Power utilities need an outdoor drop-out fuse cutout for single phases of 12 kV overhead lines, mostly ahead of pole transformers. When its link melts, the fuse holder must fall open by itself, so that a crew sees the fault from the road. One lineman on the ground must be able to open it, lift the holder out, fit a new link and close it again with an insulated hook stick. It hangs in rain, frost and sun for about 30 years.

We expect to sell 20,000 a year and aim at a factory cost of €45. We are a line-hardware maker with press, machining, welding and assembly shops. Regular suppliers cover ceramics, polymer moulding, castings and forgings in most metals, composites, springs, plating, galvanising and fasteners.

| Target or limit | Value |
|---|---|
| Rating | 12 kV, 50 Hz, 200 A |
| Breaking current; impulse; power frequency | 8 kA; 110 kV; 42 kV |
| Live metal to earthed bracket, through air | at least 120 mm |
| The same along the surface | at least 200 mm |
| Mass with link | at most 8.5 kg |
| Bracket | horizontal seat 30 mm wide, one vertical M12 bolt |
| Lean, upper end away from the pole | 20 to 35° |
| Open holder hangs | at least 120° from closed |
| Button-head links | button 19 to 25.4 mm, sheath to 14.5, tail to 6.5 |
| Steady pull on the link | at most 40 N |
| Line connections | bare conductor 9 to 14.3 mm, or lug on M10 at 27 N·m |
| Eyes for the hook stick | at least 26 mm inside |
| Stick pull, to open and to withstand | 250 N |
| Load-break tool hung on the cutout; tug on either conductor | 200 N each |

# The design

The cutout has two jobs that pull against each other. Closed, it carries 200 A for years through contacts that a lineman makes and breaks from the ground. When the link melts, it has to let go with nothing to drive it but springs and weight. The outside loads are modest, but they act far out from a single M12 bolt.

## One body, earthed in the middle

Each live end needs 120 mm of air and 200 mm of surface to the bracket. Two post insulators on a steel base would give that, with four metal ends to fit and a base as long as the holder; 300 x 40 x 6 mm of steel is already 0.57 kg. One bar, live at both ends and held at its middle, needs three fittings and no base.

Silicone rubber on a glass rod would be lighter, but it needs a moulding tool and a bond that stays dry for 30 years. The mass limit leaves room for glazed porcelain, which I estimate at just under 4 kg, and the cost aim favours it. The body is 306 long with a 66 core and four sheds on each side, up to 100 across.

Fired porcelain strays by some 3%, nearly 3 mm on the 96 mm waist. A clamping band would have to follow that; cement simply fills it. So I set ribbed steel shanks in cement: 19 mm in a 36 mm hole at the middle, 16 mm in 25 mm holes at the ends. The end holes slant 20° inward, so that the porcelain beyond them thickens with depth. The middle insert is cranked 28°, which sets the lean. Its worst load is the stick's 250 N, acting 247 mm beyond the insulator's axis. With the weight, that makes about 96 N·m just past the crank, on a section modulus of roughly 375 mm³: some 255 MPa, against 355 for S355.

## Letting go when the link melts

The link hangs in a glass-epoxy tube over a wound fibre liner that gives off gas in the arc. The cap closes the top, so the gas leaves downward, away from the upper contact. The liner's bore is 17.5 and the upper ferrule's neck 15, which passes a 14.5 sheath and still seats a 19 button. An M28 x 1.5 thread leaves about 26.4 inside its crests, enough for a 25.4 button.

The tube stands on a trunnion through a toggle. The toggle rivet lies 9 mm outside the line from pivot to cap, so the contact spring's 116 N always tries to fold it. The link's tail could hold the toggle directly, 31.5 mm from the rivet: 116 x 9 / 31.5 = 33 N. That is under 40, but the closing blow would come on top and could break a small link. Instead, a sprung flipper hooks over a toe on the lower ferrule, and the tail only holds the flipper. The flipper's spring is 1.4 wire, 12 turns, wound 165°: 190,000 x 1.4⁴ x 2.88 / (64 x 12.8 x 12) = about 214 N·mm. The toe's push on the hooks adds to this, so I estimate 7 to 12 N in the tail.

When the element melts, the flipper swings away, snatches the tail and frees the toe. The cap must then sink further than the upper contact follows it. That contact follows about 7 mm, and its latching dimple is 3.5 deep, so 10.5 mm is needed. The toggle gives this after folding about 33°, and it can fold 74°.

The holder then swings down on its stubs. With a 28° lean, plumb is 152° from closed. The tube's axis lies 46.5 from the pivot, which puts the centre of mass about 15° ahead, so the holder should rest near 137°. It first swings past, and a saddle in the lower terminal's lip catches it at 211°.

## Current kept out of the hinge

The obvious path runs through the hinge casting, which would then need silvered seats and well-kept joints. The cost aim decides against that. The lower contact's stem lies directly under the lower terminal on the same bolt, so the hinge stays bare brass. Only the sliding contacts, the cap and the tail's seat need silver. Two cams on the trunnion wipe onto the contact's fingers, backed by a stainless spring at about 35 N each. The cams are concentric with the stubs, so they keep touching until the cap has left the upper contact.

The upper contact is a CuCr1Zr leaf, 32 x 1.9, or 3.3 A/mm². A stainless coil spring between leaf and hood presses it down: 2.8 wire, four coils, about 9.5 N/mm over 12.3 mm gives 116 N. The cap seats in a dimple with a 45° wall, and this is the whole latch.

A galvanised bar under the same bolt carries the hooks for the load-break tool, and its end stops the closing ferrule 3 mm past the latched place. The tool pulls the bar away from the tongue and bends it most at the washer's edge: 200 N x 114.5 mm on 121 mm³, or about 190 MPa.

The terminals must bear a clamp bolt at 27 N·m: 27 / (0.2 x 0.010) = 13.5 kN. Copper strip would conduct better but bend across the bolt head. Hard brass, 36 x 4.76, carries 200 A at 1.2 A/mm² and loses about 1 W in the upper one.

## Making 20,000 a year

The strip parts are pierced and bent on a press. Small half-sheared pegs nest through the upper stack and stop it turning, without extra pieces. The brass hinge, trunnion, ferrules and clamps are gravity die cast. Sand casting would work too, but it leaves more to mill, and five different castings repay their dies. They get 1.5° of draft or more and are machined only at fits, seats and holes; the clamp is used as cast. The inserts are drop forged and galvanised, the hood is stamped stainless, and the cap is turned. One end insert and one clamp serve both ends. Screws, nuts, conical washers, rivets, spring pins and links are bought.

Assembly starts with the three inserts cemented into the porcelain in a jig. The hook is welded to its bar and both are galvanised. Leaf, terminal, spring and hood go on the upper tongue, with the hook bar behind it. Contact and backup spring are riveted into the hinge, which is bolted on with its terminal. The ferrules are bonded and pinned to the tube, then the trunnion is riveted on with its flipper. The link goes in, and the holder is hung in and closed. The flipper ships unarmed; the crew arms it before use.

## Against the brief

- **Rating, 8 kA, 110 kV and 42 kV:** to be tested. I estimate 12 W lost at 200 A, without the link.
- **Air to earth:** met by estimate, about 140 mm round the body.
- **Surface to earth:** met by estimate, about 235 mm. This suits clean air, not a salty coast.
- **Mass:** met, 7.6 kg with link.
- **Bracket and lean:** met, a tongue 30 wide with a 13 mm hole, and 28°.
- **Open angle:** met by estimate, near 137°.
- **Links:** met. The tail's seat leaves 7 mm beside its bolt for a 6.5 tail.
- **Pull on the link:** met by estimate, 12 N at most; to be measured.
- **Connections:** met in size. The clamp rocks to suit 9 to 14.3 mm, and its M10 bolt takes a lug. It isn't shown that clamp and terminal bear the 13.5 kN between conductor and heel; their bending across the bolt hole must be worked out, and either one thickened if it yields.
- **Eyes:** met, 36 mm in the pull ring, and a 28 mm circle fits the lifting band.
- **Stick pull:** to be tested. With friction of 0.15 the latch starts to yield near 180 N at the ring with the stick at its best angle, but near 225 N straight down, and the force climbs as the leaf lifts. It could pass 250 N; the dimple's wall must then be made flatter.
- **Tool and conductor loads:** to be tested as a whole. The bar has the margin shown above; a tug bends the upper terminal to 200 x 55 / 136 = 81 MPa.
- **Work from the ground:** drawn, not tried. The holder lifts out by its band at 130° from closed; the push that closes it is still to be calculated.
- **30 years outdoors:** not shown. The tube's paint, the cement and the zinc need weathering and frost tests.
- **Cost:** not costed; quotes must be set against the €45. Porcelain, the bare hinge, brass terminals, as-cast clamps and shared parts serve it.

Some weak spots stay open. The porcelain beside the end cement is only about 8 mm thick at the top; I still have to work out its stress under load and frost, and thicken the boss if that is too high. The flipper's opening torque is, by estimate, only a few times its latch friction, so dirt there matters. It has to let go dirty and iced, or get a stronger spring. Nothing locks the cutout open; for work on the line the holder is taken away.

design.py (build123d, millimetres) builds the pieces and their assembly, and ends with product, the parts list, where each made piece names the folder of its shop programs. Its other words: bodies: what moves as one, the first standing still; joins: how the copies of a body hold; joints: a tree, each at 0 in the pose drawn; after: joints that move first; holds_by: the pair that keeps a setting, or hand, or load; stops: copies that meet at the end of a range; followers: pushed along until they touch; springs: their two ends; cables: drawn only; order: each copy with the way it comes from, and how far; show: about six seconds of the product at work; stands: false if it is held, hung or bolted down; mounted: what a wall, door or bench holds; comes_out: pulls right out; tube: a soft hose that may be pinched shut; flexes: a piece that bends as the hinge; in_place: wound, tied or threaded where it sits; yearly: how many are made in a year; spec: the ratings, loads, sizes and flows of such a product; turn: leaves its place by turning; tools: tool points with their payload. Part 1 of 2:

FILE: design.py
"""Outdoor drop-out fuse cutout, 12 kV, 200 A. x runs along the insulator toward the hood, z toward the fuse tube."""
from math import acos, asin, atan2, cos, degrees, dist, hypot, radians, sin, sqrt, tan

from build123d import *


TILT, LIFT = 28, 111.6
DRAFT, FORGE_DRAFT, STOCK, CAST_FILLET, STRIP_CORNER = 1.5, 6, 1, 1.5, 3
BOLT_HOLE, BOLT_Z = 11, 74  # ISO 273 clearance for M10
WASHER_D, WASHER_T, CABLE_WASHER_T = 23, 2.5, 1.4  # conical: DIN 6796 M10, NF E 25-511 L M8
PEG_PITCH, PEG_H = 24, 1  # half-sheared pegs astride the upper main bolt
HOOD_PEG, TERMINAL_PEG, TONGUE_PEG, PEG_HOLE = 4.6, 4.8, 5, 5.4  # each nests in the pit of the next; those of leaf and hook bar in the tongue
STANDING, HANGING = (Align.CENTER, Align.CENTER, Align.MIN), (Align.CENTER, Align.CENTER, Align.MAX)
ALONG_X, AGAINST_X, ALONG_Y = Rot(0, 90, 0), Rot(0, -90, 0), Rot(-90, 0, 0)

# Insulator
BODY_HALF, CORE_R, ROOT_FILLET = 153, 33, 3
WAIST_R, WAIST_HALF, WAIST_FILLET = 48, 28, 11
SHEDS = [(44, 50), (63, 50), (82, 50), (100, 43)]  # place, radius
SHED_ROOT, SHED_TIP, SHED_FILLET = 13, 8, 4.4
BOSS_FOOT, BOSS_START, BOSS_R, END_R = 111, 116, 42.5, 39
BOSS_FILLET, TOP_FILLET, FOOT_FILLET = 6, 10, 3
INSERT_X = 135
END_KNEE, END_SLANT = 54, 20  # the end cavities slant away from the end faces
END_CAVITY, END_FLOOR, END_LEVEL = 25, -76, 33  # diameter, floor from the insert's knee, top of the cement
LAND_LOW = 35
MID_CAVITY, MID_FLOOR, MID_LEVEL = 36, 0, 44

# Inserts
END_ROD, MID_ROD, CEMENT_BED = 16, 19, 4
RIPPLE_R, RIPPLE_DEPTH, RIPPLE_PITCH, RIPPLES = 4, 2, 9, 2  # corrugations that key into the cement
TONGUE_T, TONGUE_W, TONGUE_FROM, TONGUE_TO, TONGUE_CORNER = 8, 26, 56, 92, 6
ROOT_Z, ROOT_W, END_NECK = 43, 20, 30  # the tongue's root swells into a round shank, which suits a drilled cavity
MOUNT_KNEE, MOUNT_ANGLE, MOUNT_L, MOUNT_W, MOUNT_T, MOUNT_TAPER = 72, 28, 79, 30, 10, 22
KNEE_FROM, KNEE_D, KNEE_TO = 57, 17, 36
MOUNT_HOLE, MOUNT_EDGE = 13, 18  # for the M12 bolt of a crossarm bracket

# Hinge, about the pivot
PIVOT = (-185, 148)
HINGE_BACK = -INSERT_X - TONGUE_T - PIVOT[0]
HINGE_HALF, HINGE_GAP, WEB_T, WEB_TOP = 33, 58, 6, -28
FOOT_TOP, FOOT_END, FOOT_HALF, FOOT_GAP = -60, -85, 24.5, 41
PAD_H, PAD_HALF, PAD_FROM = 1.5, 25.5, -52  # the lower contact's milled seat stands above the cored floor
KEY_H, KEY_GAP = 4, TONGUE_W + 0.4  # two ribs on the foot straddle the tongue
NOTCH_W, NOTCH_Z = 27, -39  # room for band and flipper
SHOULDER, SHOULDER_T, SHOULDER_H = ((13.2, -16), (28, -18)), 4.5, 5  # 1 clear of the cams: they take recoil and lock the stubs in over the last 60 degrees
POCKET_W, POCKET_ANGLE, POCKET_L = 14.3, -45, 8
CAST_BACK = HINGE_BACK + 2 * STOCK
CHEEK = [(HINGE_BACK + KEY_H, FOOT_END, 0), (HINGE_BACK + KEY_H, FOOT_TOP, 0),  # x, z, radius
         (CAST_BACK, FOOT_TOP + 6, 0), (CAST_BACK, -14, 3), (3.5, -11.5, 10),
         (-7.5, 0, 5), (0, 7.5, 5), (6.5, 1.5, 1.5), (14, 8.5, 4),  # pocket and nib
         (32, 8.5, 2.5), (32, 15, 2.5), (-21.5, 17, 7), (-24, 1, 10), (23, -52, 20), (32, FOOT_END, 0)]
CHEEK_RIB, CHEEK_RIB_R = ((-10, -4), (33, -52)), 2.2
OVERTRAVEL, HANG, SWING = 0.65, 130, 211  # the holder meets the hook bar; hangs from a hook stick by its band; overswings to the lower terminal's lip

# Trunnion, about the pivot
LEAN = 1.5  # of the closed holder toward the insulator
TRUNNION_W, TRUNNION_TOP, HEEL_SEAT, ANVIL_X, SLOT_W = 16, 16, 10, 9, 24
STUB_D, STUB_HALF, CAM_HALF, CAM_CHAMFER = 13.9, HINGE_HALF + 1, HINGE_GAP / 2 - 0.75, 1
HUB_R, CAM_R, CAM_NOSE, CAM_FROM = 8, 17.5, 3, -120  # the greased lobes wipe the lower contact until the cap is clear of the upper one
TOGGLE, EYE_R, TOGGLE_PIN, FLIPPER_PIN = (37.5, 15), 7.5, 6, 5
PIN_PLAY, PIVOT_PLAY = 0.1, 0.3  # of a rivet in a drilled hole, and in a punched one
SEAT, SEAT_ANGLE, SEAT_DEPTH, CABLE_BOLT = (15, -33), 36, 24, 8  # boss of the M8 cable bolt
SEAT_D, SEAT_RIM, SEAT_CONE = 22, 3, 5  # its face carries the whole turn of the link's tail
BAND = [(29, -33, 5), (41, -32, 12), (52.5, -17, 30), (55.5, 3, 14), (43, TRUNNION_TOP, 0), (29, TRUNNION_TOP, 2), (23.5, HEEL_SEAT, 2)]
BAND_EYE = [(18, -16, 8), (38.5, -30.5, 9), (49, -16, 25), (52, 7, 12), (20, 6, 10)]  # for the hook stick
FOLD = 74  # the ferrule then lies on the band

# Holder, along the tube from its mouth
TUBE_D, TUBE_BORE, TUBE_L = 31.75, 22.2, 253
LINER_BORE = 17.5
FERRULE_D, FERRULE_BORE, FERRULE_EDGE = 38, 31.9, 1
LOWER_AT, LOWER_L, LUG_DROP, LUG_HALF, LUG_GAP = 6, 42, 31.5, 15, 17.2
HEEL_T, HEEL_W = 4.5, 12
TOE_X, TOE_T, TOE_BAR, TOE_W = 3, 4, 5, 23  # the heel's toe ends in a crossbar, which the flipper latches
UPPER_AT, UPPER_L, UPPER_PIN, UPPER_SHOULDER = 220, 38, 15, 3
PIN_D, PIN_L, PIN_OFFSET, PIN_BOSS = 5, 26, 16.5, 10
RING_Z, RING_BORE, RING_D, RING_T, RING_WEB_T = 58, 36, 46, 10, 6
RING_WEB = [(0.5, 12), (36.5, 14), (13, 42), (0.5, 38)]
RING_PANEL = [(3.5, 15, 0), (31.5, 15, 0), (13.5, 36.5, 2), (3.5, 34.5, 2)]
NECK_D, NECK_PITCH, NECK_L, NECK_BORE, RELIEF_W, RELIEF_DEPTH = 28, 1.5, 15, 15, 3, 1.2  # M28 x 1.5; its face seats a button of 19 too
BUTTON_D, BUTTON_T, SHEATH_D, SHEATH_L, TAIL_D = 25.4, 2.5, 14, 140, 6  # 200 A link, button to IEEE C37.42
CAP_D, CAP_L, CAP_DEPTH, CAP_CHAMFER, NOSE_D, NOSE_L, NOSE_R = 34, 19, 14.5, 2, 22, 10.5, 7
NOSE_FLATS = 19  # for a spanner
NECK_END = UPPER_AT + UPPER_L + NECK_L
CAP_AT = NECK_END + BUTTON_T - CAP_DEPTH
PINS = [(LOWER_AT + LOWER_L / 2, PIN_OFFSET), (UPPER_AT + UPPER_PIN, PIN_OFFSET), (UPPER_AT + UPPER_PIN, -PIN_OFFSET)]
HINGE = Pos(PIVOT[0], 0, PIVOT[1])
TRUNNION = HINGE * Rot(0, LEAN, 0)
HOLDER = TRUNNION * Pos(TOGGLE[0] - LOWER_AT - LOWER_L / 2, 0, TOGGLE[1] + LUG_DROP)
NOSE = (HOLDER * Pos(CAP_AT + CAP_L + NOSE_L - NOSE_D / 2, 0, 0)).position  # the middle of a ball that would seat as the nose does
NOSE_BALL = NOSE_R + sqrt(2) * (NOSE_D / 2 - NOSE_R)


def run(start, *legs):
    """Corners of a path: each leg is a length and a heading."""
    points = [start]
    for length, heading in legs:
        points.append((points[-1][0] + length * cos(radians(heading)), points[-1][1] + length * sin(radians(heading))))
    return points


# Upper contact; each strip's path is its middle line, from its bolt hole
LEAF_T, LEAF_W, LEAF_BEND, LEAF_SLOPE, LEAF_FLAT, LEAF_TIP, LEAF_FLARE = 1.9, 32, 6, 22, 20, 16, 28
LAP, LEAF_ROOT = 18, 18
DIMPLE_D, DIMPLE_BACK, DIMPLE_H = 13, 13.4, 3.5  # latches the cap, which bears all round on its wall and stays off its floor
LEAF_X = INSERT_X + TONGUE_T + LEAF_T / 2
DIMPLE = (NOSE.X + sqrt(2) * NOSE_BALL - DIMPLE_D / 2 - DIMPLE_H + LEAF_T / 2 - LEAF_X, NOSE.Z - BOLT_Z)
LEAF_KNEE = DIMPLE[1] - LEAF_FLAT + DIMPLE[0] / tan(radians(LEAF_SLOPE))
LEAF_PATH = [(0, -LAP), (0, LEAF_KNEE), *run((DIMPLE[0], DIMPLE[1] - LEAF_FLAT), (2 * LEAF_FLAT, 90), (LEAF_TIP, 90 - LEAF_FLARE))]
BRACKET_T, BRACKET_W, BRACKET_BEND, BRACKET_DROOP = 4.76, 36, 5, 5
UPPER_PATH = run((0, LAP), (LAP + 31, -90), (70, -BRACKET_DROOP))
LOWER_PATH = run((0, LAP - 3), (LAP + 23, -90), (58, 180 + BRACKET_DROOP), (19, 90 + BRACKET_DROOP))
UPPER_CLAMP, LOWER_CLAMP = 55, 33  # from the bracket's corner
SADDLE = [(0, 12, 0), (0, 10, 3), (4.7, 0, 17)]  # in the lip, which catches the falling tube: back from the end, y, radius
UPPER_X = LEAF_X + (LEAF_T + BRACKET_T) / 2
HOOD_T, HOOD_W, HOOD_H, HOOD_BEND, HOOD_BACK, HOOD_FRONT, HOOD_HEEL, HOOD_TOE = 2.28, 46, 27, 2.5, 24, 135, 15, 3
HOOD_X = UPPER_X + BRACKET_T / 2
SPRING_D, SPRING_WIRE, SPRING_COILS, SPRING_FREE = 27, 2.8, 4, 46  # presses with 116 N
SPRING_X = LEAF_X + DIMPLE[0] + LEAF_T / 2
SPRING_L = HOOD_X - SPRING_X
HOOK_AT, HOOK_D, HOOK_BEND = (85, 152), 7.938, 13  # the rod is rounded up to a stock size that bears a load-break tool
HOOK_BASE, HOOK_THROAT, HOOK_SPLAY, HOOK_LEG, HOOK_TURN, HOOK_TIP = 21, 20, 28, 14, 115, 15  # the throat steers the cap into its dimple
BAR_T, BAR_W, BAR_BEND, BAR_KNEE, BAR_RISE, BAR_LEAD = 4.76, 32, 8, 33, 25, 19
BAR_OVER = 13.5  # past the hook: its end stops the closing holder while the dimple still draws the cap back
BAR_END = [(29, BAR_W / 2, 0), (27, BAR_W / 2, 3), (21, 10, 3), (0, 10, 3)]  # narrowed to lie in the hook
BAR_X = INSERT_X - BAR_T / 2
BAR_WELD = run((HOOK_AT[0] - BAR_X, HOOK_AT[1] - BOLT_Z), ((HOOK_D + BAR_T) / 2, 90 - BAR_RISE))[1]
BAR_PATH = [(0, -LAP), (0, BAR_KNEE), *run(BAR_WELD, (BAR_LEAD, -BAR_RISE), (BAR_LEAD + BAR_OVER, 180 - BAR_RISE))[1:]]

# Conductor clamp, from the underside of its plate
CLAMP_L, CLAMP_W, CLAMP_T, CLAMP_H, CLAMP_BOSS, CLAMP_RIB = 32, 46, 4, 14, 22, 5
LIP_T, LIP_W, LIP_H = 5, 10, 8
GROOVE_R, GROOVE_DEPTH, GROOVE_Y, GROOVE_WALL = 7.2, 8.5, 12.5, 2.8  # for one conductor 9 to 14.3 across (50 mm2 to 4/0 ACSR)
ROCKER_H, ROCKER_W, ROCKER_L = 2.5, 11, 24  # the heel that it rocks on, 6 degrees at most either way
TAB_T, TAB_L, TAB_H = 4, 14, 7  # lies beside the terminal, so that the clamp can't turn

# Lower contact, about the pivot: a fork whose stem lies under the lower terminal, so that the hinge carries no current
CONTACT_T, CONTACT_W, CONTACT_RISE, CONTACT_L = 1.9, 57, 8, 41
BACKUP_T, BACKUP_BEND, BACKUP_L, BACKUP_FOOT = 0.91, 3.7, 39, -53
BACKUP_FREE = 8.5  # degrees more open than it sits: 35 N on each finger
CONTACT_STEM = [(38, CONTACT_W / 2, 0), (34, CONTACT_W / 2, 3), (29, BRACKET_W / 2, 2), (0, BRACKET_W / 2, STRIP_CORNER)]
FINGER_TIPS = [(0, 23, 0), (0, 20, 2), (10, 20, 5), (22, NOTCH_W / 2, 5), (25, NOTCH_W / 2, 0)]  # tube and ferrule pass between them as the holder lifts out
RIVET_D, RIVET_HOLE = 4, 4.1
RIVETS = [(y, z) for y in (-21, 21) for z in (-45, -35)]
WEB_X = HINGE_BACK - WEB_T
LOWER_X = PIVOT[0] + WEB_X - CONTACT_T - BRACKET_T / 2


def finger_path(depth, foot, length):
    """A strip whose middle lies so deep under the web's face and under the cam."""
    x, rise = WEB_X - depth, radians(CONTACT_RISE)
    return [(x, foot), *run((x, -(CAM_R + depth + x * sin(rise)) / cos(rise)), (length, 180 - CONTACT_RISE))]


CONTACT_PATH = finger_path(CONTACT_T / 2, FOOT_END, CONTACT_L)
BACKUP_PATH = finger_path(CONTACT_T + BACKUP_T / 2, BACKUP_FOOT, BACKUP_L)

# To arm it, it is turned by FLIP across the tube's mouth, where its hooks latch the ferrule's toe, and the link's tail is drawn taut over it.
FLIP = 155
FLIPPER_T, FLIPPER_W, FLIPPER_BEND = 1.52, SLOT_W - 0.6, 1.6
FLIPPER_L, FORK_L, FORK_ANGLE, FORK_W, FORK_DEPTH = 19, 35, 55, 8, 6
FLIPPER_BACK, BACK_W = ANVIL_X - FLIPPER_T, FLIPPER_W - 2 * (FLIPPER_T + FLIPPER_BEND)
FLIPPER_PATH = run((ANVIL_X - FLIPPER_T / 2, 0), (FLIPPER_L, -90), (FORK_L, -90 - FORK_ANGLE))
EAR_ROOT, EAR_L, EAR_R, LATCH_LAP, LATCH_T = FLIPPER_BACK - FLIPPER_BEND, 16, 5.5, 3.5, 4.5
LATCH_Z = HEEL_SEAT + TOE_T - (FLIPPER_W / 2 - FLIPPER_T) * tan(radians(DRAFT))
LATCH = [(0.5, LATCH_Z, 1), (TOE_X + LATCH_LAP, LATCH_Z, 0.8), (TOE_X + LATCH_LAP, LATCH_Z + LATCH_T, 3), (-3, LATCH_Z + LATCH_T, 5)]  # as armed
EAR = [(EAR_ROOT, EAR_R, 5), (-EAR_R, EAR_R, 5), *[(*run((0, 0), (x, FLIP), (z, FLIP + 90))[2], r) for x, z, r in LATCH], (EAR_ROOT, -EAR_L, 0)]
TAIL_WRAP, TAIL_TURN = (CABLE_BOLT + TAIL_D + PIN_PLAY) / 2, 270
COIL_WIRE, COIL_R, COIL_PITCH, COIL_TURNS, COIL_LEGS = 1.4, 6.4, 1.5, 12, (8, 16)  # legs on the anvil and in the flipper's back
COIL_PRELOAD = 10  # degrees, with the flipper on its anvil; armed, the spring gives about 220 N mm at half its tensile strength
ARBOR_D, ARBOR_WALL, ARBOR_L = 9.525, 2, 19.6
COIL_FROM, COIL_TO = (degrees(atan2(leg, COIL_R) - acos((x - COIL_WIRE / 2) / hypot(leg, COIL_R))) for leg, x in zip(COIL_LEGS, (ANVIL_X, FLIPPER_BACK)))
COIL_ANGLE = 360 * COIL_TURNS - COIL_FROM - COIL_TO
COIL_W = COIL_PITCH * COIL_ANGLE / 360

# Shipping tie, taken off before use; its twisted ends are left off
TIE_D, TIE_END_R, TIE_SIDE_R, TIE_END_ARC, TIE_OPEN, TIE_SLANT = 1.2, 17, 31, 54, 4, 39


def rounded(corners):
    """A face through corners (x, y, radius)."""
    with BuildSketch(mode=Mode.PRIVATE) as face:
        with BuildLine():
            Polyline([c[:2] for c in corners], close=True)
        make_face()
        for x, y, radius in corners:
            if radius:
                fillet(face.vertices().sort_by_distance((x, y, 0))[0], radius)
    return face.sketch


def mirrored(side):
    """A face through corners (x, y, radius) and their images across X."""
    return rounded([*side, *[(x, -y, r) for x, y, r in reversed(side) if y]])


def strip(path, thickness, width, radius, start=None, end=None):
    """Strip bent along a middle line in XZ. start and end shape its ends: corners (back from the end, y, radius), from the edge inward."""
    with BuildPart(mode=Mode.PRIVATE) as bent:
        with BuildLine(Plane.XZ) as middle:
            FilletPolyline(path, radius=radius + thickness / 2)
        with BuildSketch(Plane.XY.offset(path[0][1])), Locations((path[0][0], 0)):
            Rectangle(thickness, width)
        sweep(path=middle.wire())
        for place, side in ((on_leg(path, 0, 0), start), (on_leg(path, len(path) - 2, dist(*path[-2:])), end)):
            fillet(bent.faces().sort_by_distance(place.position)[0].edges().sort_by(SortBy.LENGTH)[:2], STRIP_CORNER)
            if side:
                with BuildSketch(place):
                    add(mirrored([(-1, side[0][1] + 1, 0), (side[0][0], side[0][1] + 1, 0), *side]))
                extrude(amount=thickness, both=True, mode=Mode.SUBTRACT)
    return bent.part


def on_leg(path, leg, along):
    """A place on a leg of a path, z square to the strip and upward."""
    (x0, z0), (x1, z1) = path[leg:leg + 2]
    heading = degrees(atan2(z1 - z0, x1 - x0))
    x, z = run((x0, z0), (along, heading))[1]
    return Pos(x, 0, z) * Rot(0, (90 - heading) % 180 - 90, 0)


def turned_porcelain():
    half = [(WAIST_HALF, WAIST_R, WAIST_FILLET), (WAIST_HALF + 4, CORE_R, ROOT_FILLET)]
    for x, r in SHEDS:
        half += [(x - SHED_ROOT / 2, CORE_R, ROOT_FILLET), (x - SHED_TIP / 2, r, SHED_FILLET),
                 (x + SHED_TIP / 2, r, SHED_FILLET), (x + SHED_ROOT / 2, CORE_R, ROOT_FILLET)]
    half += [(BOSS_FOOT, CORE_R, ROOT_FILLET), (BOSS_START, BOSS_R, BOSS_FILLET)]
    ends = [(BODY_HALF, END_R, TOP_FILLET), (BODY_HALF, 0, 0), (-BODY_HALF, 0, 0), (-BODY_HALF, END_R, FOOT_FILLET)]
    with BuildPart() as body:
        with BuildSketch():
            add(rounded(half + ends + [(-x, r, f) for x, r, f in reversed(half)]))
        revolve(axis=Axis.X)
        with BuildSketch(Plane.XZ):  # flat lands round the cavities
            Polygon((BOSS_START, BOSS_R), (BODY_HALF, LAND_LOW), (BODY_HALF, BOSS_R), align=None)
            mirror(about=Plane.YZ)
            with Locations((0, -MID_LEVEL)):
                Rectangle(2 * WAIST_HALF, WAIST_R, align=(Align.CENTER, Align.MAX))
        extrude(amount=WAIST_R, both=True, mode=Mode.SUBTRACT)
    return body.part


def cavity(d, floor, top):
    with BuildPart(mode=Mode.PRIVATE) as bore:
        with BuildSketch(Plane.XZ):
            Polygon((0, floor - 0.3 * d), (d / 2, floor), (d / 2, top), (0, top), align=None)
        revolve(axis=Axis.Z)
    return bore.part


SHANK = Pos(TONGUE_T / 2, 0, END_KNEE) * Rot(0, END_SLANT, 0)
INSERTS = [Rot(0, 0, turn) * Pos(INSERT_X, 0, 0) for turn in (0, 180)]


def end_cavity():
    return SHANK * cavity(END_CAVITY, END_FLOOR, 0)


def make_insulator():
    with BuildPart() as insulator:
        add(turned_porcelain())
        add([place * end_cavity() for place in INSERTS], mode=Mode.SUBTRACT)
        add(cavity(MID_CAVITY, MID_FLOOR, 2 * WAIST_R), rotation=(180, 0, 0), mode=Mode.SUBTRACT)
    return insulator.part


def shank(d, start, end):
    """An insert's round end along Z, corrugated on two sides."""
    with BuildPart(mode=Mode.PRIVATE) as rod:
        with Locations((0, 0, start)):
            Cylinder(d / 2, end - start, align=STANDING)
        fillet(rod.edges().filter_by(GeomType.CIRCLE), d / 2 - 1)
        with BuildSketch(Plane.XZ), Locations((0, start + d / 2 + RIPPLE_R)):
            with GridLocations(d + 2 * (RIPPLE_R - RIPPLE_DEPTH), RIPPLE_PITCH, 2, RIPPLES, align=(Align.CENTER, Align.MIN)):
                Circle(RIPPLE_R)
        extrude(amount=d, both=True, mode=Mode.SUBTRACT)
    return rod.part


def tongue(*side):
    return rounded([*side, *[(-y, z, r) for y, z, r in reversed(side)]])


def end_forging():
    neck = Plane(SHANK * Pos(0, 0, -END_NECK))
    with BuildPart() as forging:
        with BuildSketch(Plane.YZ.offset(TONGUE_T / 2)):
            add(tongue((ROOT_W / 2, ROOT_Z - 1, 0), (TONGUE_W / 2, TONGUE_FROM, 20), (TONGUE_W / 2, TONGUE_TO, TONGUE_CORNER)))
        extrude(amount=TONGUE_T / 2, both=True, taper=FORGE_DRAFT)
        split(bisect_by=Plane.XY.offset(ROOT_Z))
        rod = (SHANK * shank(END_ROD, END_FLOOR + CEMENT_BED, 0)).split(neck, Keep.BOTTOM)
        loft([rod.faces().sort_by_distance(neck.origin)[0], forging.faces().sort_by(Axis.Z)[0]])
        add(rod)
    return forging.part


def make_end_insert():
    with BuildPart() as insert:
        add(end_forging())
        with Locations(Pos(0, 0, BOLT_Z) * ALONG_X):
            Hole(BOLT_HOLE / 2)
            with GridLocations(PEG_PITCH, 0, 2, 1):
                Hole(PEG_HOLE / 2)
    return insert.part


KNEE = Pos(0, 0, MOUNT_KNEE) * Rot(0, -MOUNT_ANGLE, 0)
MOUNT_FACE = Pos(-MOUNT_T / 2, 0, MOUNT_L - MOUNT_EDGE) * AGAINST_X


def mount_forging():
    neck = Plane(KNEE.inverse() * Pos(0, 0, KNEE_FROM))
    with BuildPart() as forging:
        add(KNEE.inverse() * shank(MID_ROD, MID_FLOOR + CEMENT_BED, MOUNT_KNEE))
        split(bisect_by=neck, keep=Keep.BOTTOM)
        for plane, d in ((neck, MID_ROD), (Plane(Rot(0, MOUNT_ANGLE / 2, 0)), KNEE_D), (Plane.XY.offset(KNEE_TO), MOUNT_T - 2)):
            with BuildSketch(plane):
                Circle(d / 2)
        loft()
        with BuildSketch(Plane.YZ):
            add(tongue((MOUNT_T / 2, 0, 0), (MOUNT_W / 2, MOUNT_TAPER, 20), (MOUNT_W / 2, MOUNT_L, 10)))
        extrude(amount=MOUNT_T / 2, both=True, taper=FORGE_DRAFT)
    return forging.part


def make_mounting_insert():
    with BuildPart() as insert:
        add(mount_forging())
        with Locations(MOUNT_FACE):
            Hole(MOUNT_HOLE / 2, MOUNT_T)
    return insert.part


def plug(room, insert):
    with BuildPart() as cement:
        add(room)
        add(insert, mode=Mode.SUBTRACT)
    return cement.part


def make_end_cement():
    return plug(end_cavity().split(Plane.XY.offset(END_LEVEL), Keep.BOTTOM), end_forging())


def make_middle_cement():
    return plug(cavity(MID_CAVITY, MID_FLOOR, MID_LEVEL), KNEE * mount_forging())


def hinge_outside():
    """The hinge as the two halves of its die form it."""
    with BuildPart() as body:
        with BuildSketch(Plane.XZ):
            add(rounded(CHEEK))
        extrude(amount=HINGE_HALF, both=True, taper=DRAFT)
        with BuildSketch(Plane.YZ):
            Polygon((HINGE_HALF, FOOT_TOP), (FOOT_HALF, FOOT_END), (HINGE_HALF, FOOT_END), align=None)
            mirror(about=Plane.YZ)
        extrude(amount=HINGE_BACK + KEY_H, mode=Mode.SUBTRACT)
        (x0, z0), (x1, z1) = CHEEK_RIB
        for side in (1, -1):
            with BuildSketch(Plane.XZ.offset(side * HINGE_HALF)):
                SlotCenterPoint(((x0 + x1) / 2, (z0 + z1) / 2), (x1, z1), 2 * CHEEK_RIB_R + 0.6)
            extrude(amount=side * CHEEK_RIB_R, taper=25)
            crest, cheek = body.faces().filter_by(Plane.XZ).sort_by(Axis.Y)[::side][:2]
            fillet(crest.edges() + cheek.inner_wires()[0].edges(), CAST_FILLET)
    return body.part


def hinge_room(stock=0):
    """The room between the cheeks and along the foot, round the contact's seat and the recoil shoulders."""
    far, floor = 60, WEB_X + PAD_H
    with BuildPart() as room:
        with BuildSketch(Plane.XZ):
            add(rounded([(-far, FOOT_TOP + 3, 0), (floor, FOOT_TOP + 3, 3), (floor, WEB_TOP, 0), (far, WEB_TOP, 0), (far, far / 2, 0), (-far, far / 2, 0)]))
        extrude(amount=HINGE_GAP / 2, both=True)
        with BuildSketch(Plane.XY.offset(FOOT_END)), Locations((floor, 0)):
            RectangleRounded(far, FOOT_GAP, CAST_FILLET, align=(Align.MAX, Align.CENTER))
        extrude(amount=PAD_FROM - FOOT_END, both=True)
        with BuildSketch(Plane.YZ.offset(floor)):
            add(tongue((BRACKET_W / 2, FOOT_END, 0), (BRACKET_W / 2, PAD_FROM, 2), (PAD_HALF, PAD_FROM, 3), (PAD_HALF, WEB_TOP, 0)))
        extrude(amount=PAD_H + stock, dir=(-1, 0, 0), mode=Mode.SUBTRACT)
        with BuildSketch(Plane.YZ), Locations((0, NOTCH_Z)):
            RectangleRounded(NOTCH_W, far, STRIP_CORNER, align=(Align.CENTER, Align.MIN))
        extrude(amount=far)
        (x0, z0), (x1, z1) = SHOULDER
        for side in (1, -1):
            with BuildSketch(Plane.XZ.offset(side * HINGE_GAP / 2)):
                SlotCenterPoint(((x0 + x1) / 2, (z0 + z1) / 2), (x1, z1), SHOULDER_T)
            extrude(amount=-side * SHOULDER_H, mode=Mode.SUBTRACT)
    return room.part


def make_hinge():
    with BuildPart() as hinge:
        add(hinge_outside())
        add(hinge_room(), mode=Mode.SUBTRACT)
        with BuildSketch(Plane.YZ.offset(HINGE_BACK)):
            Rectangle(2 * HINGE_HALF, -2 * FOOT_TOP)
            Rectangle(KEY_GAP, -2 * FOOT_END)
        extrude(amount=KEY_H, mode=Mode.SUBTRACT)
        with BuildSketch(Plane.XZ):
            SlotCenterPoint(run((0, 0), (POCKET_L / 2, POCKET_ANGLE))[1], (0, 0), POCKET_W)
        extrude(amount=2 * HINGE_HALF, both=True, mode=Mode.SUBTRACT)
        with BuildSketch(Plane.YZ.offset(HINGE_BACK)):
            with Locations((0, BOLT_Z - PIVOT[1])):
                Circle(BOLT_HOLE / 2)
            with Locations(RIVETS):
                Circle(RIVET_HOLE / 2)
        extrude(amount=-WEB_T, mode=Mode.SUBTRACT)
    return hinge.part


def fork(path, thickness, radius, stem=None):
    with BuildPart() as leaf:
        add(strip(path, thickness, CONTACT_W, radius, stem, FINGER_TIPS))
        with BuildSketch(Plane.YZ):
            RectangleRounded(NOTCH_W, -2 * NOTCH_Z, STRIP_CORNER)
            with Locations(RIVETS):
                Circle(RIVET_HOLE / 2)
        extrude(amount=WEB_X, mode=Mode.SUBTRACT)
    return leaf.part


def make_lower_contact():
    with BuildPart() as contact:
        add(fork(CONTACT_PATH, CONTACT_T, BACKUP_BEND + BACKUP_T, CONTACT_STEM))
        with Locations(Pos(WEB_X, 0, BOLT_Z - PIVOT[1]) * ALONG_X):
            Hole(BOLT_HOLE / 2)
    return contact.part


def make_backup_spring():
    return fork(BACKUP_PATH, BACKUP_T, BACKUP_BEND)


def cam_outline():
    """A hub with the lobe that wipes onto a finger of the lower contact."""
    with BuildSketch(mode=Mode.PRIVATE) as cam:
        with BuildLine():
            lobe = CenterArc((0, 0), CAM_R, CAM_FROM, degrees(asin(HUB_R / CAM_R)) - CAM_FROM)
            hub = CenterArc((0, 0), HUB_R, 90, 270 + CAM_FROM)
            Line(lobe @ 1, hub @ 0)
            Line(hub @ 1, lobe @ 0)
        make_face()
        fillet(cam.vertices().sort_by_distance(hub @ 1)[0], 5)
        fillet(cam.vertices().sort_by_distance((0, 0, 0))[-2:], CAM_NOSE)
    return cam.sketch


CABLE_SEAT = Pos(SEAT[0], 0, SEAT[1]) * Rot(0, -90 - SEAT_ANGLE, 0)


def trunnion_body():
    """Lifting band, toggle eye and the boss of the cable bolt."""
    low, high = (run(SEAT, (along, SEAT_ANGLE + 90))[1] for along in (-8, 12))
    with BuildPart() as body:
        with BuildSketch(Plane.XZ):
            add(rounded([(*high, 1), (*low, 1), *BAND, (high[0], HEEL_SEAT, 1)]))
        extrude(amount=TRUNNION_W / 2, both=True, taper=DRAFT)
        with BuildSketch(Plane.XZ), Locations(TOGGLE):
            Circle(EYE_R)
        extrude(amount=TRUNNION_W / 2, both=True, taper=DRAFT)
        with Locations(CABLE_SEAT * Pos(0, 0, -SEAT_RIM)):
            Cylinder(SEAT_D / 2, SEAT_RIM, align=STANDING)
            Cone(SEAT_D / 2 - SEAT_CONE, SEAT_D / 2, SEAT_CONE, align=HANGING)
        for side in (1, -1):
            with BuildSketch(Plane.XZ.offset(side * TRUNNION_W / 2)):
                add(rounded(BAND_EYE))
            extrude(amount=-side * TRUNNION_W / 2, taper=DRAFT, mode=Mode.SUBTRACT)
    return body.part


def make_trunnion():
    with BuildPart() as trunnion:
        Cylinder(CAM_R, 2 * CAM_HALF, rotation=(90, 0, 0))
        chamfer(trunnion.edges().filter_by(GeomType.CIRCLE), CAM_CHAMFER)
        with BuildSketch(Plane.XZ):
            add(cam_outline())
        extrude(amount=CAM_HALF, both=True, mode=Mode.INTERSECT)
        add(trunnion_body())
        Cylinder(STUB_D / 2, 2 * STUB_HALF, rotation=(90, 0, 0))
        with Locations((ANVIL_X, 0, 0)):
            Box(2 * CAM_R, SLOT_W, 4 * CAM_R, align=(Align.MAX, Align.CENTER, Align.CENTER), mode=Mode.SUBTRACT)
        with BuildSketch(Plane.XZ):
            Circle((FLIPPER_PIN + PIN_PLAY) / 2)
            with Locations(TOGGLE):
                Circle((TOGGLE_PIN + PIN_PLAY) / 2)
        extrude(amount=STUB_HALF, both=True, mode=Mode.SUBTRACT)
        with Locations(CABLE_SEAT):
            Hole(CABLE_BOLT / 2, SEAT_DEPTH)
    return trunnion.part


def make_flipper():
    with BuildPart() as flipper:
        with BuildSketch(Plane.XZ.offset(BACK_W / 2)), Locations((FLIPPER_BACK, 0)):
            Rectangle(FLIPPER_T, EAR_L, align=(Align.MIN, Align.MAX))
        revolve(axis=Axis((EAR_ROOT, -BACK_W / 2, 0), (0, 0, -1)), revolution_arc=90)
        with BuildSketch(Plane.XZ.offset(FLIPPER_W / 2)):
            add(rounded(EAR))
            Circle((FLIPPER_PIN + PIVOT_PLAY) / 2, mode=Mode.SUBTRACT)
        extrude(amount=FLIPPER_T, dir=(0, 1, 0))
        mirror(about=Plane.XZ)
        with Locations((FLIPPER_PATH[0][0], 0, 0)):
            Box(FLIPPER_T, BACK_W, EAR_L, align=HANGING)
        add(strip(FLIPPER_PATH, FLIPPER_T, BACK_W, FLIPPER_BEND))
        with BuildSketch(on_leg(FLIPPER_PATH, 1, FORK_L)):
            SlotOverall(2 * FORK_DEPTH, FORK_W)
        extrude(amount=FLIPPER_T, both=True, mode=Mode.SUBTRACT)
    return flipper.part


def coil_path():
    with BuildLine(mode=Mode.PRIVATE) as path:
        coil = Helix(COIL_PITCH, COIL_W, COIL_R, center=(0, 0, -COIL_W / 2))
        Line((COIL_R, -COIL_LEGS[0], -COIL_W / 2), coil @ 0)
        PolarLine(coil @ 1, COIL_LEGS[1], COIL_ANGLE + 90)
    return path.wire()


def wire_form(path, d):
    with BuildPart() as form:
        with BuildSketch(Plane(path @ 0, z_dir=path % 0)):
            Circle(d / 2)
        sweep(path=path)
    return form.part


def make_flipper_spring():
    return wire_form(coil_path(), COIL_WIRE)


def sleeve(outside, bore, length):
    with BuildPart() as tube:
        with BuildSketch():
            Circle(outside / 2)
            Circle(bore / 2, mode=Mode.SUBTRACT)
        extrude(amount=length)
    return tube.part


def make_spring_arbor():
    return sleeve(ARBOR_D, ARBOR_D - 2 * ARBOR_WALL, ARBOR_L)


def make_tube():
    with BuildPart() as tube:
        add(ALONG_X * sleeve(TUBE_D, TUBE_BORE, TUBE_L))
        with BuildSketch(Plane.XZ), Locations(PINS):
            Circle(PIN_D / 2)
        extrude(amount=TUBE_D, both=True, mode=Mode.SUBTRACT)
    return tube.part


def make_liner():
    return sleeve(TUBE_BORE, LINER_BORE, TUBE_L)


def ferrule_sleeve(length, shoulder, *pins):
    with BuildPart() as barrel:
        with BuildSketch():
            add(rounded([(0, 0, 0), (length, 0, 0), (length, FERRULE_D / 2, shoulder), (0, FERRULE_D / 2, FERRULE_EDGE)]))
        revolve(axis=Axis.X)
        with BuildSketch(Plane.XZ), Locations(*pins):
            Circle(PIN_BOSS / 2)
        extrude(amount=PIN_L / 2, both=True, taper=DRAFT)
        fillet(barrel.edges(Select.NEW), CAST_FILLET)
    return barrel.part


def lower_ferrule_body():
    with BuildPart() as body:
        add(ferrule_sleeve(LOWER_L, FERRULE_EDGE, (LOWER_L / 2, PIN_OFFSET)))
        with BuildSketch(Plane.XZ):
            SlotCenterPoint((LOWER_L / 2, -LUG_DROP / 2), (LOWER_L / 2, 0), 2 * EYE_R)
        extrude(amount=LUG_HALF, both=True, taper=DRAFT)
        fillet(body.edges(Select.NEW), CAST_FILLET)
        sole, toe, heel = HEEL_SEAT - TOGGLE[1] - LUG_DROP, TOE_X - TOGGLE[0] + LOWER_L / 2, FERRULE_EDGE / 2
        with BuildSketch(Plane.XZ):  # heel and toe, which the flipper holds down on the trunnion
            add(rounded([(heel, 0, 0), (heel, sole + TOE_T + 1, 2), (toe + 2, sole + TOE_T - 0.5, 0), (toe + 2, sole + 0.5, 0), (heel, sole, 0),
                         (heel + HEEL_T, sole, 1), (heel + HEEL_T, 0, 0)]))
        extrude(amount=HEEL_W / 2, both=True, taper=DRAFT)
        with BuildSketch(Plane.XZ), Locations((toe, sole)):
            RectangleRounded(TOE_BAR, TOE_T, 1, align=Align.MIN)
        extrude(amount=TOE_W / 2, both=True, taper=DRAFT)
    return body.part


def make_lower_ferrule():
    with BuildPart() as ferrule:
        add(lower_ferrule_body())
        with Locations(ALONG_X):
            Hole(FERRULE_BORE / 2)
        with Locations((LOWER_L / 2, 0, -FERRULE_D / 2 - STOCK)):
            Box(2 * EYE_R + 2, LUG_GAP, LUG_DROP, align=HANGING, mode=Mode.SUBTRACT)
        with Locations(Pos(LOWER_L / 2, 0, PIN_OFFSET) * ALONG_Y):
            Hole(PIN_D / 2)
        with Locations(Pos(LOWER_L / 2, 0, -LUG_DROP) * ALONG_Y):
            Hole((TOGGLE_PIN + PIN_PLAY) / 2)
    return ferrule.part


def pull_ring():
    with BuildPart() as ring:
        with BuildSketch(Plane.XZ):
            Polygon(RING_WEB, align=None)
        extrude(amount=RING_WEB_T / 2, both=True, taper=5)
        for side in (1, -1):
            with BuildSketch(Plane.XZ.offset(side * RING_WEB_T / 2)):
                add(rounded(RING_PANEL))
            extrude(amount=-side * RING_WEB_T / 4, taper=20, mode=Mode.SUBTRACT)
        with BuildSketch(Plane.XY.offset(RING_Z)), Locations(((RING_D + RING_BORE) / 4, 0)):
            Ellipse((RING_D - RING_BORE) / 4, RING_T / 2)
        revolve(axis=Axis((0, 0, RING_Z), (0, 1, 0)))
    return ring.part


def upper_ferrule_body():
    with BuildPart() as body:
        add(ferrule_sleeve(UPPER_L, UPPER_SHOULDER, (UPPER_PIN, PIN_OFFSET), (UPPER_PIN, -PIN_OFFSET)))
        add(pull_ring())
    return body.part


def make_upper_ferrule():
    r, root, end = NECK_D / 2, NECK_D / 2 - RELIEF_DEPTH, UPPER_L + NECK_L
    with BuildPart() as ferrule:
        add(upper_ferrule_body())
        with BuildSketch():
            Polygon((UPPER_L, 0), (end, 0), (end, r - 1), (end - 1, r), (UPPER_L + RELIEF_W, r), (UPPER_L + RELIEF_W, root), (UPPER_L, root), align=None)
        revolve(axis=Axis.X)
        with Locations(AGAINST_X):
            CounterBoreHole(NECK_BORE / 2, FERRULE_BORE / 2, TUBE_L - UPPER_AT)
        with Locations([Pos(UPPER_PIN, 0, z) * ALONG_Y for z in (PIN_OFFSET, -PIN_OFFSET)]):
            Hole(PIN_D / 2)
    return ferrule.part


def make_cap():
    r, top = CAP_D / 2, CAP_L + NOSE_L
    with BuildPart() as cap:
        with BuildSketch(Plane.XZ) as profile:
            Polygon((0, top), (0, CAP_DEPTH), (NECK_D / 2 + 0.3, CAP_DEPTH), (NECK_D / 2 + 0.3, CAP_DEPTH - RELIEF_W), (NECK_D / 2, CAP_DEPTH - RELIEF_W),
                    (NECK_D / 2, 0), (r - 0.5, 0), (r, 0.5), (r, CAP_L - CAP_CHAMFER), (r - CAP_CHAMFER, CAP_L), (NOSE_D / 2, CAP_L), (NOSE_D / 2, top), align=None)
            fillet(profile.vertices().sort_by_distance((NOSE_D / 2, top, 0))[0], NOSE_R)
        revolve(axis=Axis.Z)
        with Locations((0, 0, CAP_L)), GridLocations(0, NOSE_FLATS + NOSE_D, 1, 2):
            Box(NOSE_D, NOSE_D, NOSE_L, align=STANDING, mode=Mode.SUBTRACT)
    return cap.part


def make_fuse_link():
    with BuildPart() as link:
        Cylinder(BUTTON_D / 2, BUTTON_T, align=STANDING)
        Cylinder(SHEATH_D / 2, SHEATH_L, align=HANGING)
    return link.part


def make_link_tail():
    """The end of the link's tail, laid round the cable bolt."""
    with BuildPart() as turn:
        with BuildSketch(Plane.XZ), Locations((TAIL_WRAP, TAIL_D / 2)):
            Circle(TAIL_D / 2)
        revolve(axis=Axis.Z, revolution_arc=TAIL_TURN)
    return turn.part


TIE_ARCS = [(TIE_END_R, TIE_END_ARC - TIE_OPEN), (TIE_SIDE_R, 180 - 2 * TIE_END_ARC), (TIE_END_R, 2 * TIE_END_ARC),
            (TIE_SIDE_R, 180 - 2 * TIE_END_ARC), (TIE_END_R, TIE_END_ARC - TIE_OPEN)]


def tie_path():
    with BuildLine(mode=Mode.PRIVATE) as path:
        arc = CenterArc((TIE_END_R, 0), TIE_END_R, 180 + TIE_OPEN, TIE_ARCS[0][1])
        for radius, angle in TIE_ARCS[1:]:
            arc = JernArc(arc @ 1, arc % 1, radius, angle)
    return path.wire()


def make_tie():
    return wire_form(tie_path(), TIE_D)


def dimpled(sheet, place, thickness):
    """Embosses a dimple, whose back centres the contact spring."""
    with BuildPart() as embossed:
        add(sheet)
        for d, lift, mode in ((DIMPLE_BACK, thickness, Mode.ADD), (DIMPLE_D, 0, Mode.SUBTRACT)):
            with Locations(place * Pos(0, 0, lift)):
                Cone(d / 2 + DIMPLE_H, d / 2, DIMPLE_H, align=STANDING, mode=mode)
        fillet(embossed.faces().filter_by(GeomType.CONE).edges(), thickness / 2)
    return embossed.part


def pegged(sheet, face, thickness, d):
    """Half-shears two pegs, from pits in that face."""
    with BuildPart() as sheared:
        add(sheet)
        for lift, mode in ((thickness, Mode.ADD), (0, Mode.SUBTRACT)):
            with Locations(face * Pos(0, 0, lift)), GridLocations(PEG_PITCH, 0, 2, 1):
                Cylinder(d / 2, PEG_H, align=STANDING, mode=mode)
    return sheared.part


def make_upper_contact():
    with BuildPart() as leaf:
        add(pegged(strip(LEAF_PATH, LEAF_T, LEAF_W, LEAF_BEND), Pos(LEAF_T / 2, 0, 0) * AGAINST_X, LEAF_T, TONGUE_PEG))
        with Locations(ALONG_X):
            Hole(BOLT_HOLE / 2)
    return dimpled(leaf.part, Pos(DIMPLE[0] - LEAF_T / 2, 0, DIMPLE[1]) * ALONG_X, LEAF_T)


def make_contact_spring():
    return sleeve(SPRING_D, SPRING_D - 2 * SPRING_WIRE, SPRING_L)


def make_hood():
    y, rim = (HOOD_W - HOOD_T) / 2, HOOD_T - HOOD_H
    with BuildPart() as hood:
        with BuildLine() as channel:
            FilletPolyline((rim, y), (HOOD_T / 2, y), (HOOD_T / 2, -y), (rim, -y), radius=HOOD_BEND + HOOD_T / 2)
        with BuildSketch(Plane.YZ.offset(rim)), Locations((y, -HOOD_BACK)):
            Rectangle(HOOD_T, HOOD_BACK + HOOD_FRONT, align=(Align.CENTER, Align.MIN))
        sweep(path=channel.wire())
        for end, radius in ((0, HOOD_HEEL), (-1, HOOD_TOE)):
            fillet(hood.edges().filter_by(Axis.Y).group_by(Axis.X)[0].group_by(Axis.Z)[end], radius)
        with Locations(ALONG_X):
            Hole(BOLT_HOLE / 2)
    return dimpled(pegged(hood.part, Pos(HOOD_T, 0, 0) * AGAINST_X, HOOD_T, HOOD_PEG), Pos(HOOD_T, 0, DIMPLE[1]) * AGAINST_X, HOOD_T)


def make_hook_bar():
    with BuildPart() as bar:
        add(pegged(strip(BAR_PATH, BAR_T, BAR_W, BAR_BEND, end=BAR_END), Pos(-BAR_T / 2, 0, 0) * ALONG_X, BAR_T, TONGUE_PEG))
        with Locations(ALONG_X):
            Hole(BOLT_HOLE / 2)
    return bar.part


def hook_path():
    """Half of the hook, from its middle to one tip."""
    with BuildLine(Plane.YZ, mode=Mode.PRIVATE) as leg:
        base = Line((0, 0), (HOOK_BASE / 2, 0))
        corner = JernArc(base @ 1, base % 1, HOOK_BEND, 90)
        throat = PolarLine(corner @ 1, HOOK_THROAT, 90)
        flare = JernArc(throat @ 1, throat % 1, HOOK_BEND, -HOOK_SPLAY)
        PolarLine(flare @ 1, HOOK_LEG, 90 - HOOK_SPLAY)
    top = leg.edges().sort_by(Axis.Z)[-1]
    with BuildLine(Plane(top @ 1, x_dir=top % 1, z_dir=(top % 1).cross(Vector(1, 0, 0))), mode=Mode.PRIVATE) as horn:
        bow = CenterArc((0, HOOK_BEND), HOOK_BEND, -90, HOOK_TURN)
        Line(bow @ 1, bow @ 1 + (bow % 1) * HOOK_TIP)
    return Wire(leg.edges() + horn.edges())


def make_hook():
    with BuildPart() as hook:
        add(wire_form(hook_path(), HOOK_D))
        mirror(about=Plane.XZ)
    return hook.part


def bracket(path, clamp_at, end=None):
    with BuildPart() as terminal:
        add(strip(path, BRACKET_T, BRACKET_W, BRACKET_BEND, end=end))
        with Locations(ALONG_X, on_leg(path, 1, clamp_at)):
            Cylinder(BOLT_HOLE / 2, 2 * BRACKET_T, mode=Mode.SUBTRACT)
    return terminal.part


def make_upper_terminal():
    return pegged(bracket(UPPER_PATH, UPPER_CLAMP), Pos(BRACKET_T / 2, 0, 0) * AGAINST_X, BRACKET_T, TERMINAL_PEG)


def make_lower_terminal():
    return bracket(LOWER_PATH, LOWER_CLAMP, SADDLE)


def arch(radius, top):
    """A section round the conductor, open toward the terminal."""
    lean = tan(radians(5))
    half = radius * tan(radians(45 - 5 / 2)) + 0.1
    return rounded([(GROOVE_Y + half + top * lean, 0, 0), (GROOVE_Y + half, top, radius), (GROOVE_Y - half, top, radius), (GROOVE_Y - half - top * lean, 0, 0)])


def conductor_groove(length):
    """The groove, and its window to the bolt."""
    with BuildPart(mode=Mode.PRIVATE) as groove:
        with BuildSketch(Plane.YZ):
            add(arch(GROOVE_R, GROOVE_DEPTH))
        extrude(amount=length / 2, both=True)
        with BuildSketch():
            Rectangle(BOLT_HOLE - 1, GROOVE_Y, align=(Align.CENTER, Align.MIN))
        extrude(amount=GROOVE_R, taper=5)
    return groove.part


def make_clamp():
    with BuildPart() as clamp:
        with BuildSketch(Plane.YZ):  # the groove's roof carries the bolt's pull; its crown is flat, level with the boss
            add(arch(GROOVE_R + GROOVE_WALL, CLAMP_H + 1))
        extrude(amount=CLAMP_L / 2, both=True)
        with BuildSketch(Plane.XZ):
            Trapezoid(CLAMP_L - 4, CLAMP_H, 80, align=(Align.CENTER, Align.MIN))
        extrude(amount=CLAMP_W, both=True, mode=Mode.INTERSECT)
        with BuildPart() as plate:
            with BuildSketch():
                RectangleRounded(CLAMP_L, CLAMP_W, 3)
            extrude(amount=CLAMP_T, taper=5)
            fillet(plate.edges().group_by(Axis.Z)[-1], 1.5)
        with Locations((0, 0, CLAMP_T)):
            Cone(CLAMP_BOSS / 2 + 1.5, CLAMP_BOSS / 2, CLAMP_H - CLAMP_T, align=STANDING)
        for length, turn in ((CLAMP_L, 0), (CLAMP_W, 90)):
            with BuildSketch(Plane.XY.offset(CLAMP_T)):
                Rectangle(length - 4, CLAMP_RIB + 2, rotation=turn)
            with BuildSketch(Plane.XY.offset(CLAMP_H)):
                Rectangle(CLAMP_BOSS - 1, CLAMP_RIB, rotation=turn)
            loft()
        with BuildSketch():  # a broad rib over the groove
            RectangleRounded(2 * CLAMP_RIB, CLAMP_W / 2 + 0.5, 2, align=(Align.CENTER, Align.MIN))
        extrude(amount=CLAMP_H, taper=5)
        with BuildSketch(), Locations((CLAMP_L / 2, 0)):
            RectangleRounded(LIP_T, LIP_W, 1.5)
        extrude(amount=LIP_H, taper=5)
        for length, width, height in ((ROCKER_L, ROCKER_W, ROCKER_H), (TAB_L, TAB_T, TAB_H)):
            with BuildSketch(Rot(180, 0, 0)), Locations((0, CLAMP_W / 2)):
                RectangleRounded(length, width, 1.5, align=(Align.CENTER, Align.MAX))
            extrude(amount=height, taper=5)
        add(conductor_groove(CLAMP_L + LIP_T), mode=Mode.SUBTRACT)
        Cone(BOLT_HOLE / 2, BOLT_HOLE / 2 + 1, CLAMP_H, align=STANDING, mode=Mode.SUBTRACT)
    return clamp.part


def hexagon(flats, height):
    with BuildPart() as head:
        Cylinder(flats / 2 + 2, height, align=STANDING)
        chamfer(head.edges().filter_by(GeomType.CIRCLE), 2.1)
        with BuildSketch():
            RegularPolygon(flats / 2, 6, major_radius=False)
        extrude(amount=height, mode=Mode.INTERSECT)
    return head.part


def make_bolt(d, length, flats, head):
    with BuildPart() as bolt:
        add(hexagon(flats, head))
        Cylinder(d / 2, length, align=HANGING)
        chamfer(bolt.edges().sort_by(Axis.Z)[0], 0.6)
    return bolt.part


def make_nut():
    with BuildPart() as nut:
        add(hexagon(16, 8.4))
        Hole(5)
    return nut.part


def make_rivet(d, grip):
    with BuildPart() as rivet:
        with BuildSketch(Plane.XZ):
            with BuildLine():
                side = Polyline((0.875 * d, 0), (d / 2, 0), (d / 2, -grip), (0.875 * d, -grip))
                axis = Line((0, 0.6 * d), (0, -grip - 0.6 * d))
                for end in (0, 1):
                    TangentArc(axis @ end, side @ end, tangent=(1, 0))
            make_face()
        revolve(axis=Axis.Z)
    return rivet.part


def make_spring_pin():
    with BuildPart() as pin:
        add(sleeve(PIN_D, PIN_D - 2, PIN_L))
        Box(PIN_D, 0.6, PIN_L, align=(Align.MIN, Align.CENTER, Align.MIN), mode=Mode.SUBTRACT)
    return pin.part

# Places
POSE = Pos(0, 0, LIFT) * Rot(0, TILT, 0)
ON_HINGE, ON_TRUNNION, ON_HOLDER, ON_BOLT = POSE * HINGE, POSE * TRUNNION, POSE * HOLDER, POSE * Pos(0, 0, BOLT_Z)
ON_COIL = ON_TRUNNION * ALONG_Y * Rot(0, 0, COIL_FROM)
ON_SEAT, ON_FORK = ON_TRUNNION * CABLE_SEAT, ON_TRUNNION * on_leg(FLIPPER_PATH, 1, FORK_L - FORK_DEPTH)
ON_MOUNT, ON_HOOK = POSE * Rot(180, 0, 0), POSE * Pos(HOOK_AT[0], 0, HOOK_AT[1])
ENDS = [POSE * place for place in INSERTS]
TERMINALS = [ON_BOLT * Pos(UPPER_X, 0, 0) * on_leg(UPPER_PATH, 1, UPPER_CLAMP), ON_BOLT * Pos(LOWER_X, 0, 0) * on_leg(LOWER_PATH, 1, LOWER_CLAMP)]
CLAMPS = [place * Rot(180, 0, 0) * Pos(0, 0, BRACKET_T / 2 + ROCKER_H) for place in TERMINALS]
NUTS = [ON_BOLT * Pos(INSERT_X - BAR_T, 0, 0) * AGAINST_X, ON_BOLT * Pos(-INSERT_X, 0, 0) * ALONG_X,
        *[place * Pos(0, 0, CLAMP_H) for place in CLAMPS]]
RIVET_GRIP = WEB_T + CONTACT_T + BACKUP_T

if __name__ == "__main__":
    end_insert, end_cement, clamp = make_end_insert(), make_end_cement(), make_clamp()
    main_bolt, clamp_bolt, nut, washer = make_bolt(10, 35, 16, 6.4), make_bolt(10, 40, 16, 6.4), make_nut(), sleeve(WASHER_D, 10.5, WASHER_T)
    rivet, pin = make_rivet(RIVET_D, RIVET_GRIP), make_spring_pin()
    assembly = Compound(children=[
        POSE * make_insulator(),  # Insulator-1
        ON_MOUNT * KNEE * make_mounting_insert(),  # Mounting insert-1
        ON_MOUNT * make_middle_cement(),  # Middle cement-1
        *[place * end_insert for place in ENDS],  # End insert
        *[place * end_cement for place in ENDS],  # End cement
        ON_BOLT * Pos(LEAF_X, 0, 0) * make_upper_contact(),  # Upper contact-1
        ON_BOLT * Pos(UPPER_X, 0, 0) * make_upper_terminal(),  # Upper terminal-1
        POSE * Pos(SPRING_X, 0, NOSE.Z) * ALONG_X * make_contact_spring(),  # Contact spring-1
        ON_BOLT * Pos(HOOD_X, 0, 0) * make_hood(),  # Hood-1
        ON_BOLT * Pos(BAR_X, 0, 0) * make_hook_bar(),  # Hook bar-1
        ON_HOOK * make_hook(),  # Hook-1
        ON_HINGE * make_hinge(),  # Hinge-1
        ON_HINGE * make_lower_contact(),  # Lower contact-1
        ON_HINGE * make_backup_spring(),  # Backup spring-1
        *[ON_HINGE * Pos(HINGE_BACK, y, z) * ALONG_X * rivet for y, z in RIVETS],  # Contact rivet
        ON_BOLT * Pos(LOWER_X, 0, 0) * make_lower_terminal(),  # Lower terminal-1
        ON_BOLT * Pos(HOOD_X + HOOD_T, 0, 0) * ALONG_X * main_bolt,  # Main bolt-1
        ON_BOLT * Pos(LOWER_X - BRACKET_T / 2, 0, 0) * AGAINST_X * main_bolt,  # Main bolt-2
        *[place * clamp for place in CLAMPS],  # Clamp
        *[place * Pos(0, 0, BRACKET_T / 2) * clamp_bolt for place in TERMINALS],  # Clamp bolt
        *[place * washer for place in NUTS],  # Lock washer
        *[place * Pos(0, 0, WASHER_T) * nut for place in NUTS],  # Nut
        ON_TRUNNION * make_trunnion(),  # Trunnion-1
        ON_TRUNNION * make_flipper(),  # Flipper-1
        ON_COIL * make_flipper_spring(),  # Flipper spring-1
        ON_COIL * Pos(0, 0, -ARBOR_L / 2) * make_spring_arbor(),  # Spring arbor-1
        ON_TRUNNION * Pos(0, STUB_HALF, 0) * ALONG_Y * make_rivet(FLIPPER_PIN, 2 * STUB_HALF),  # Flipper rivet-1
        ON_SEAT * make_link_tail(),  # Link tail-1
        ON_SEAT * Pos(0, 0, TAIL_D) * sleeve(SEAT_D, 8.2, CABLE_WASHER_T),  # Cable washer-1
        ON_SEAT * Pos(0, 0, TAIL_D + CABLE_WASHER_T) * make_bolt(CABLE_BOLT, 20, 13, 5.3),  # Cable bolt-1
        ON_TRUNNION * Pos(TOGGLE[0], LUG_HALF, TOGGLE[1]) * ALONG_Y * make_rivet(TOGGLE_PIN, 2 * LUG_HALF),  # Toggle rivet-1
        ON_HOLDER * make_tube(),  # Tube-1
        ON_HOLDER * ALONG_X * make_liner(),  # Liner-1
        ON_HOLDER * Pos(LOWER_AT, 0, 0) * make_lower_ferrule(),  # Lower ferrule-1
        ON_HOLDER * Pos(UPPER_AT, 0, 0) * make_upper_ferrule(),  # Upper ferrule-1
        *[ON_HOLDER * Pos(x, -PIN_L / 2, z) * ALONG_Y * pin for x, z in PINS],  # Spring pin
        ON_HOLDER * Pos(NECK_END, 0, 0) * ALONG_X * make_fuse_link(),  # Fuse link-1
        ON_HOLDER * Pos(CAP_AT, 0, 0) * ALONG_X * make_cap(),  # Cap-1
        ON_HOLDER * Pos(LOWER_AT - 1, 0, -(FERRULE_D + TIE_D) / 2) * Rot(0, TIE_SLANT - 90, 0) * make_tie(),  # Tie wire-1
    ])


def at(place, x=0, y=0, z=0):
    return list((place * Pos(x, y, z)).position)


def way(place, x=0, y=0, z=0):
    return list((place * Pos(x, y, z)).position - place.position)


def put(copies, direction, travel):
    return {"put": copies.split(", "), "from": direction, "travel": travel}


def made(material, finish, *names):
    return {name: {"folder": name.lower().replace(" ", "_"), "material": material, "finish": finish} for name in names}


UP, DOWN, BACK, SIDE = way(POSE, x=1), way(POSE, x=-1), way(POSE, z=-1), [0, -1, 0]
TUBE_UP, TUBE_DOWN, BOLT_OUT = way(ON_HOLDER, x=1), way(ON_HOLDER, x=-1), way(ON_SEAT, z=1)
TAIL_WAY = way(ON_HOLDER, -0.6, 0, -0.8)
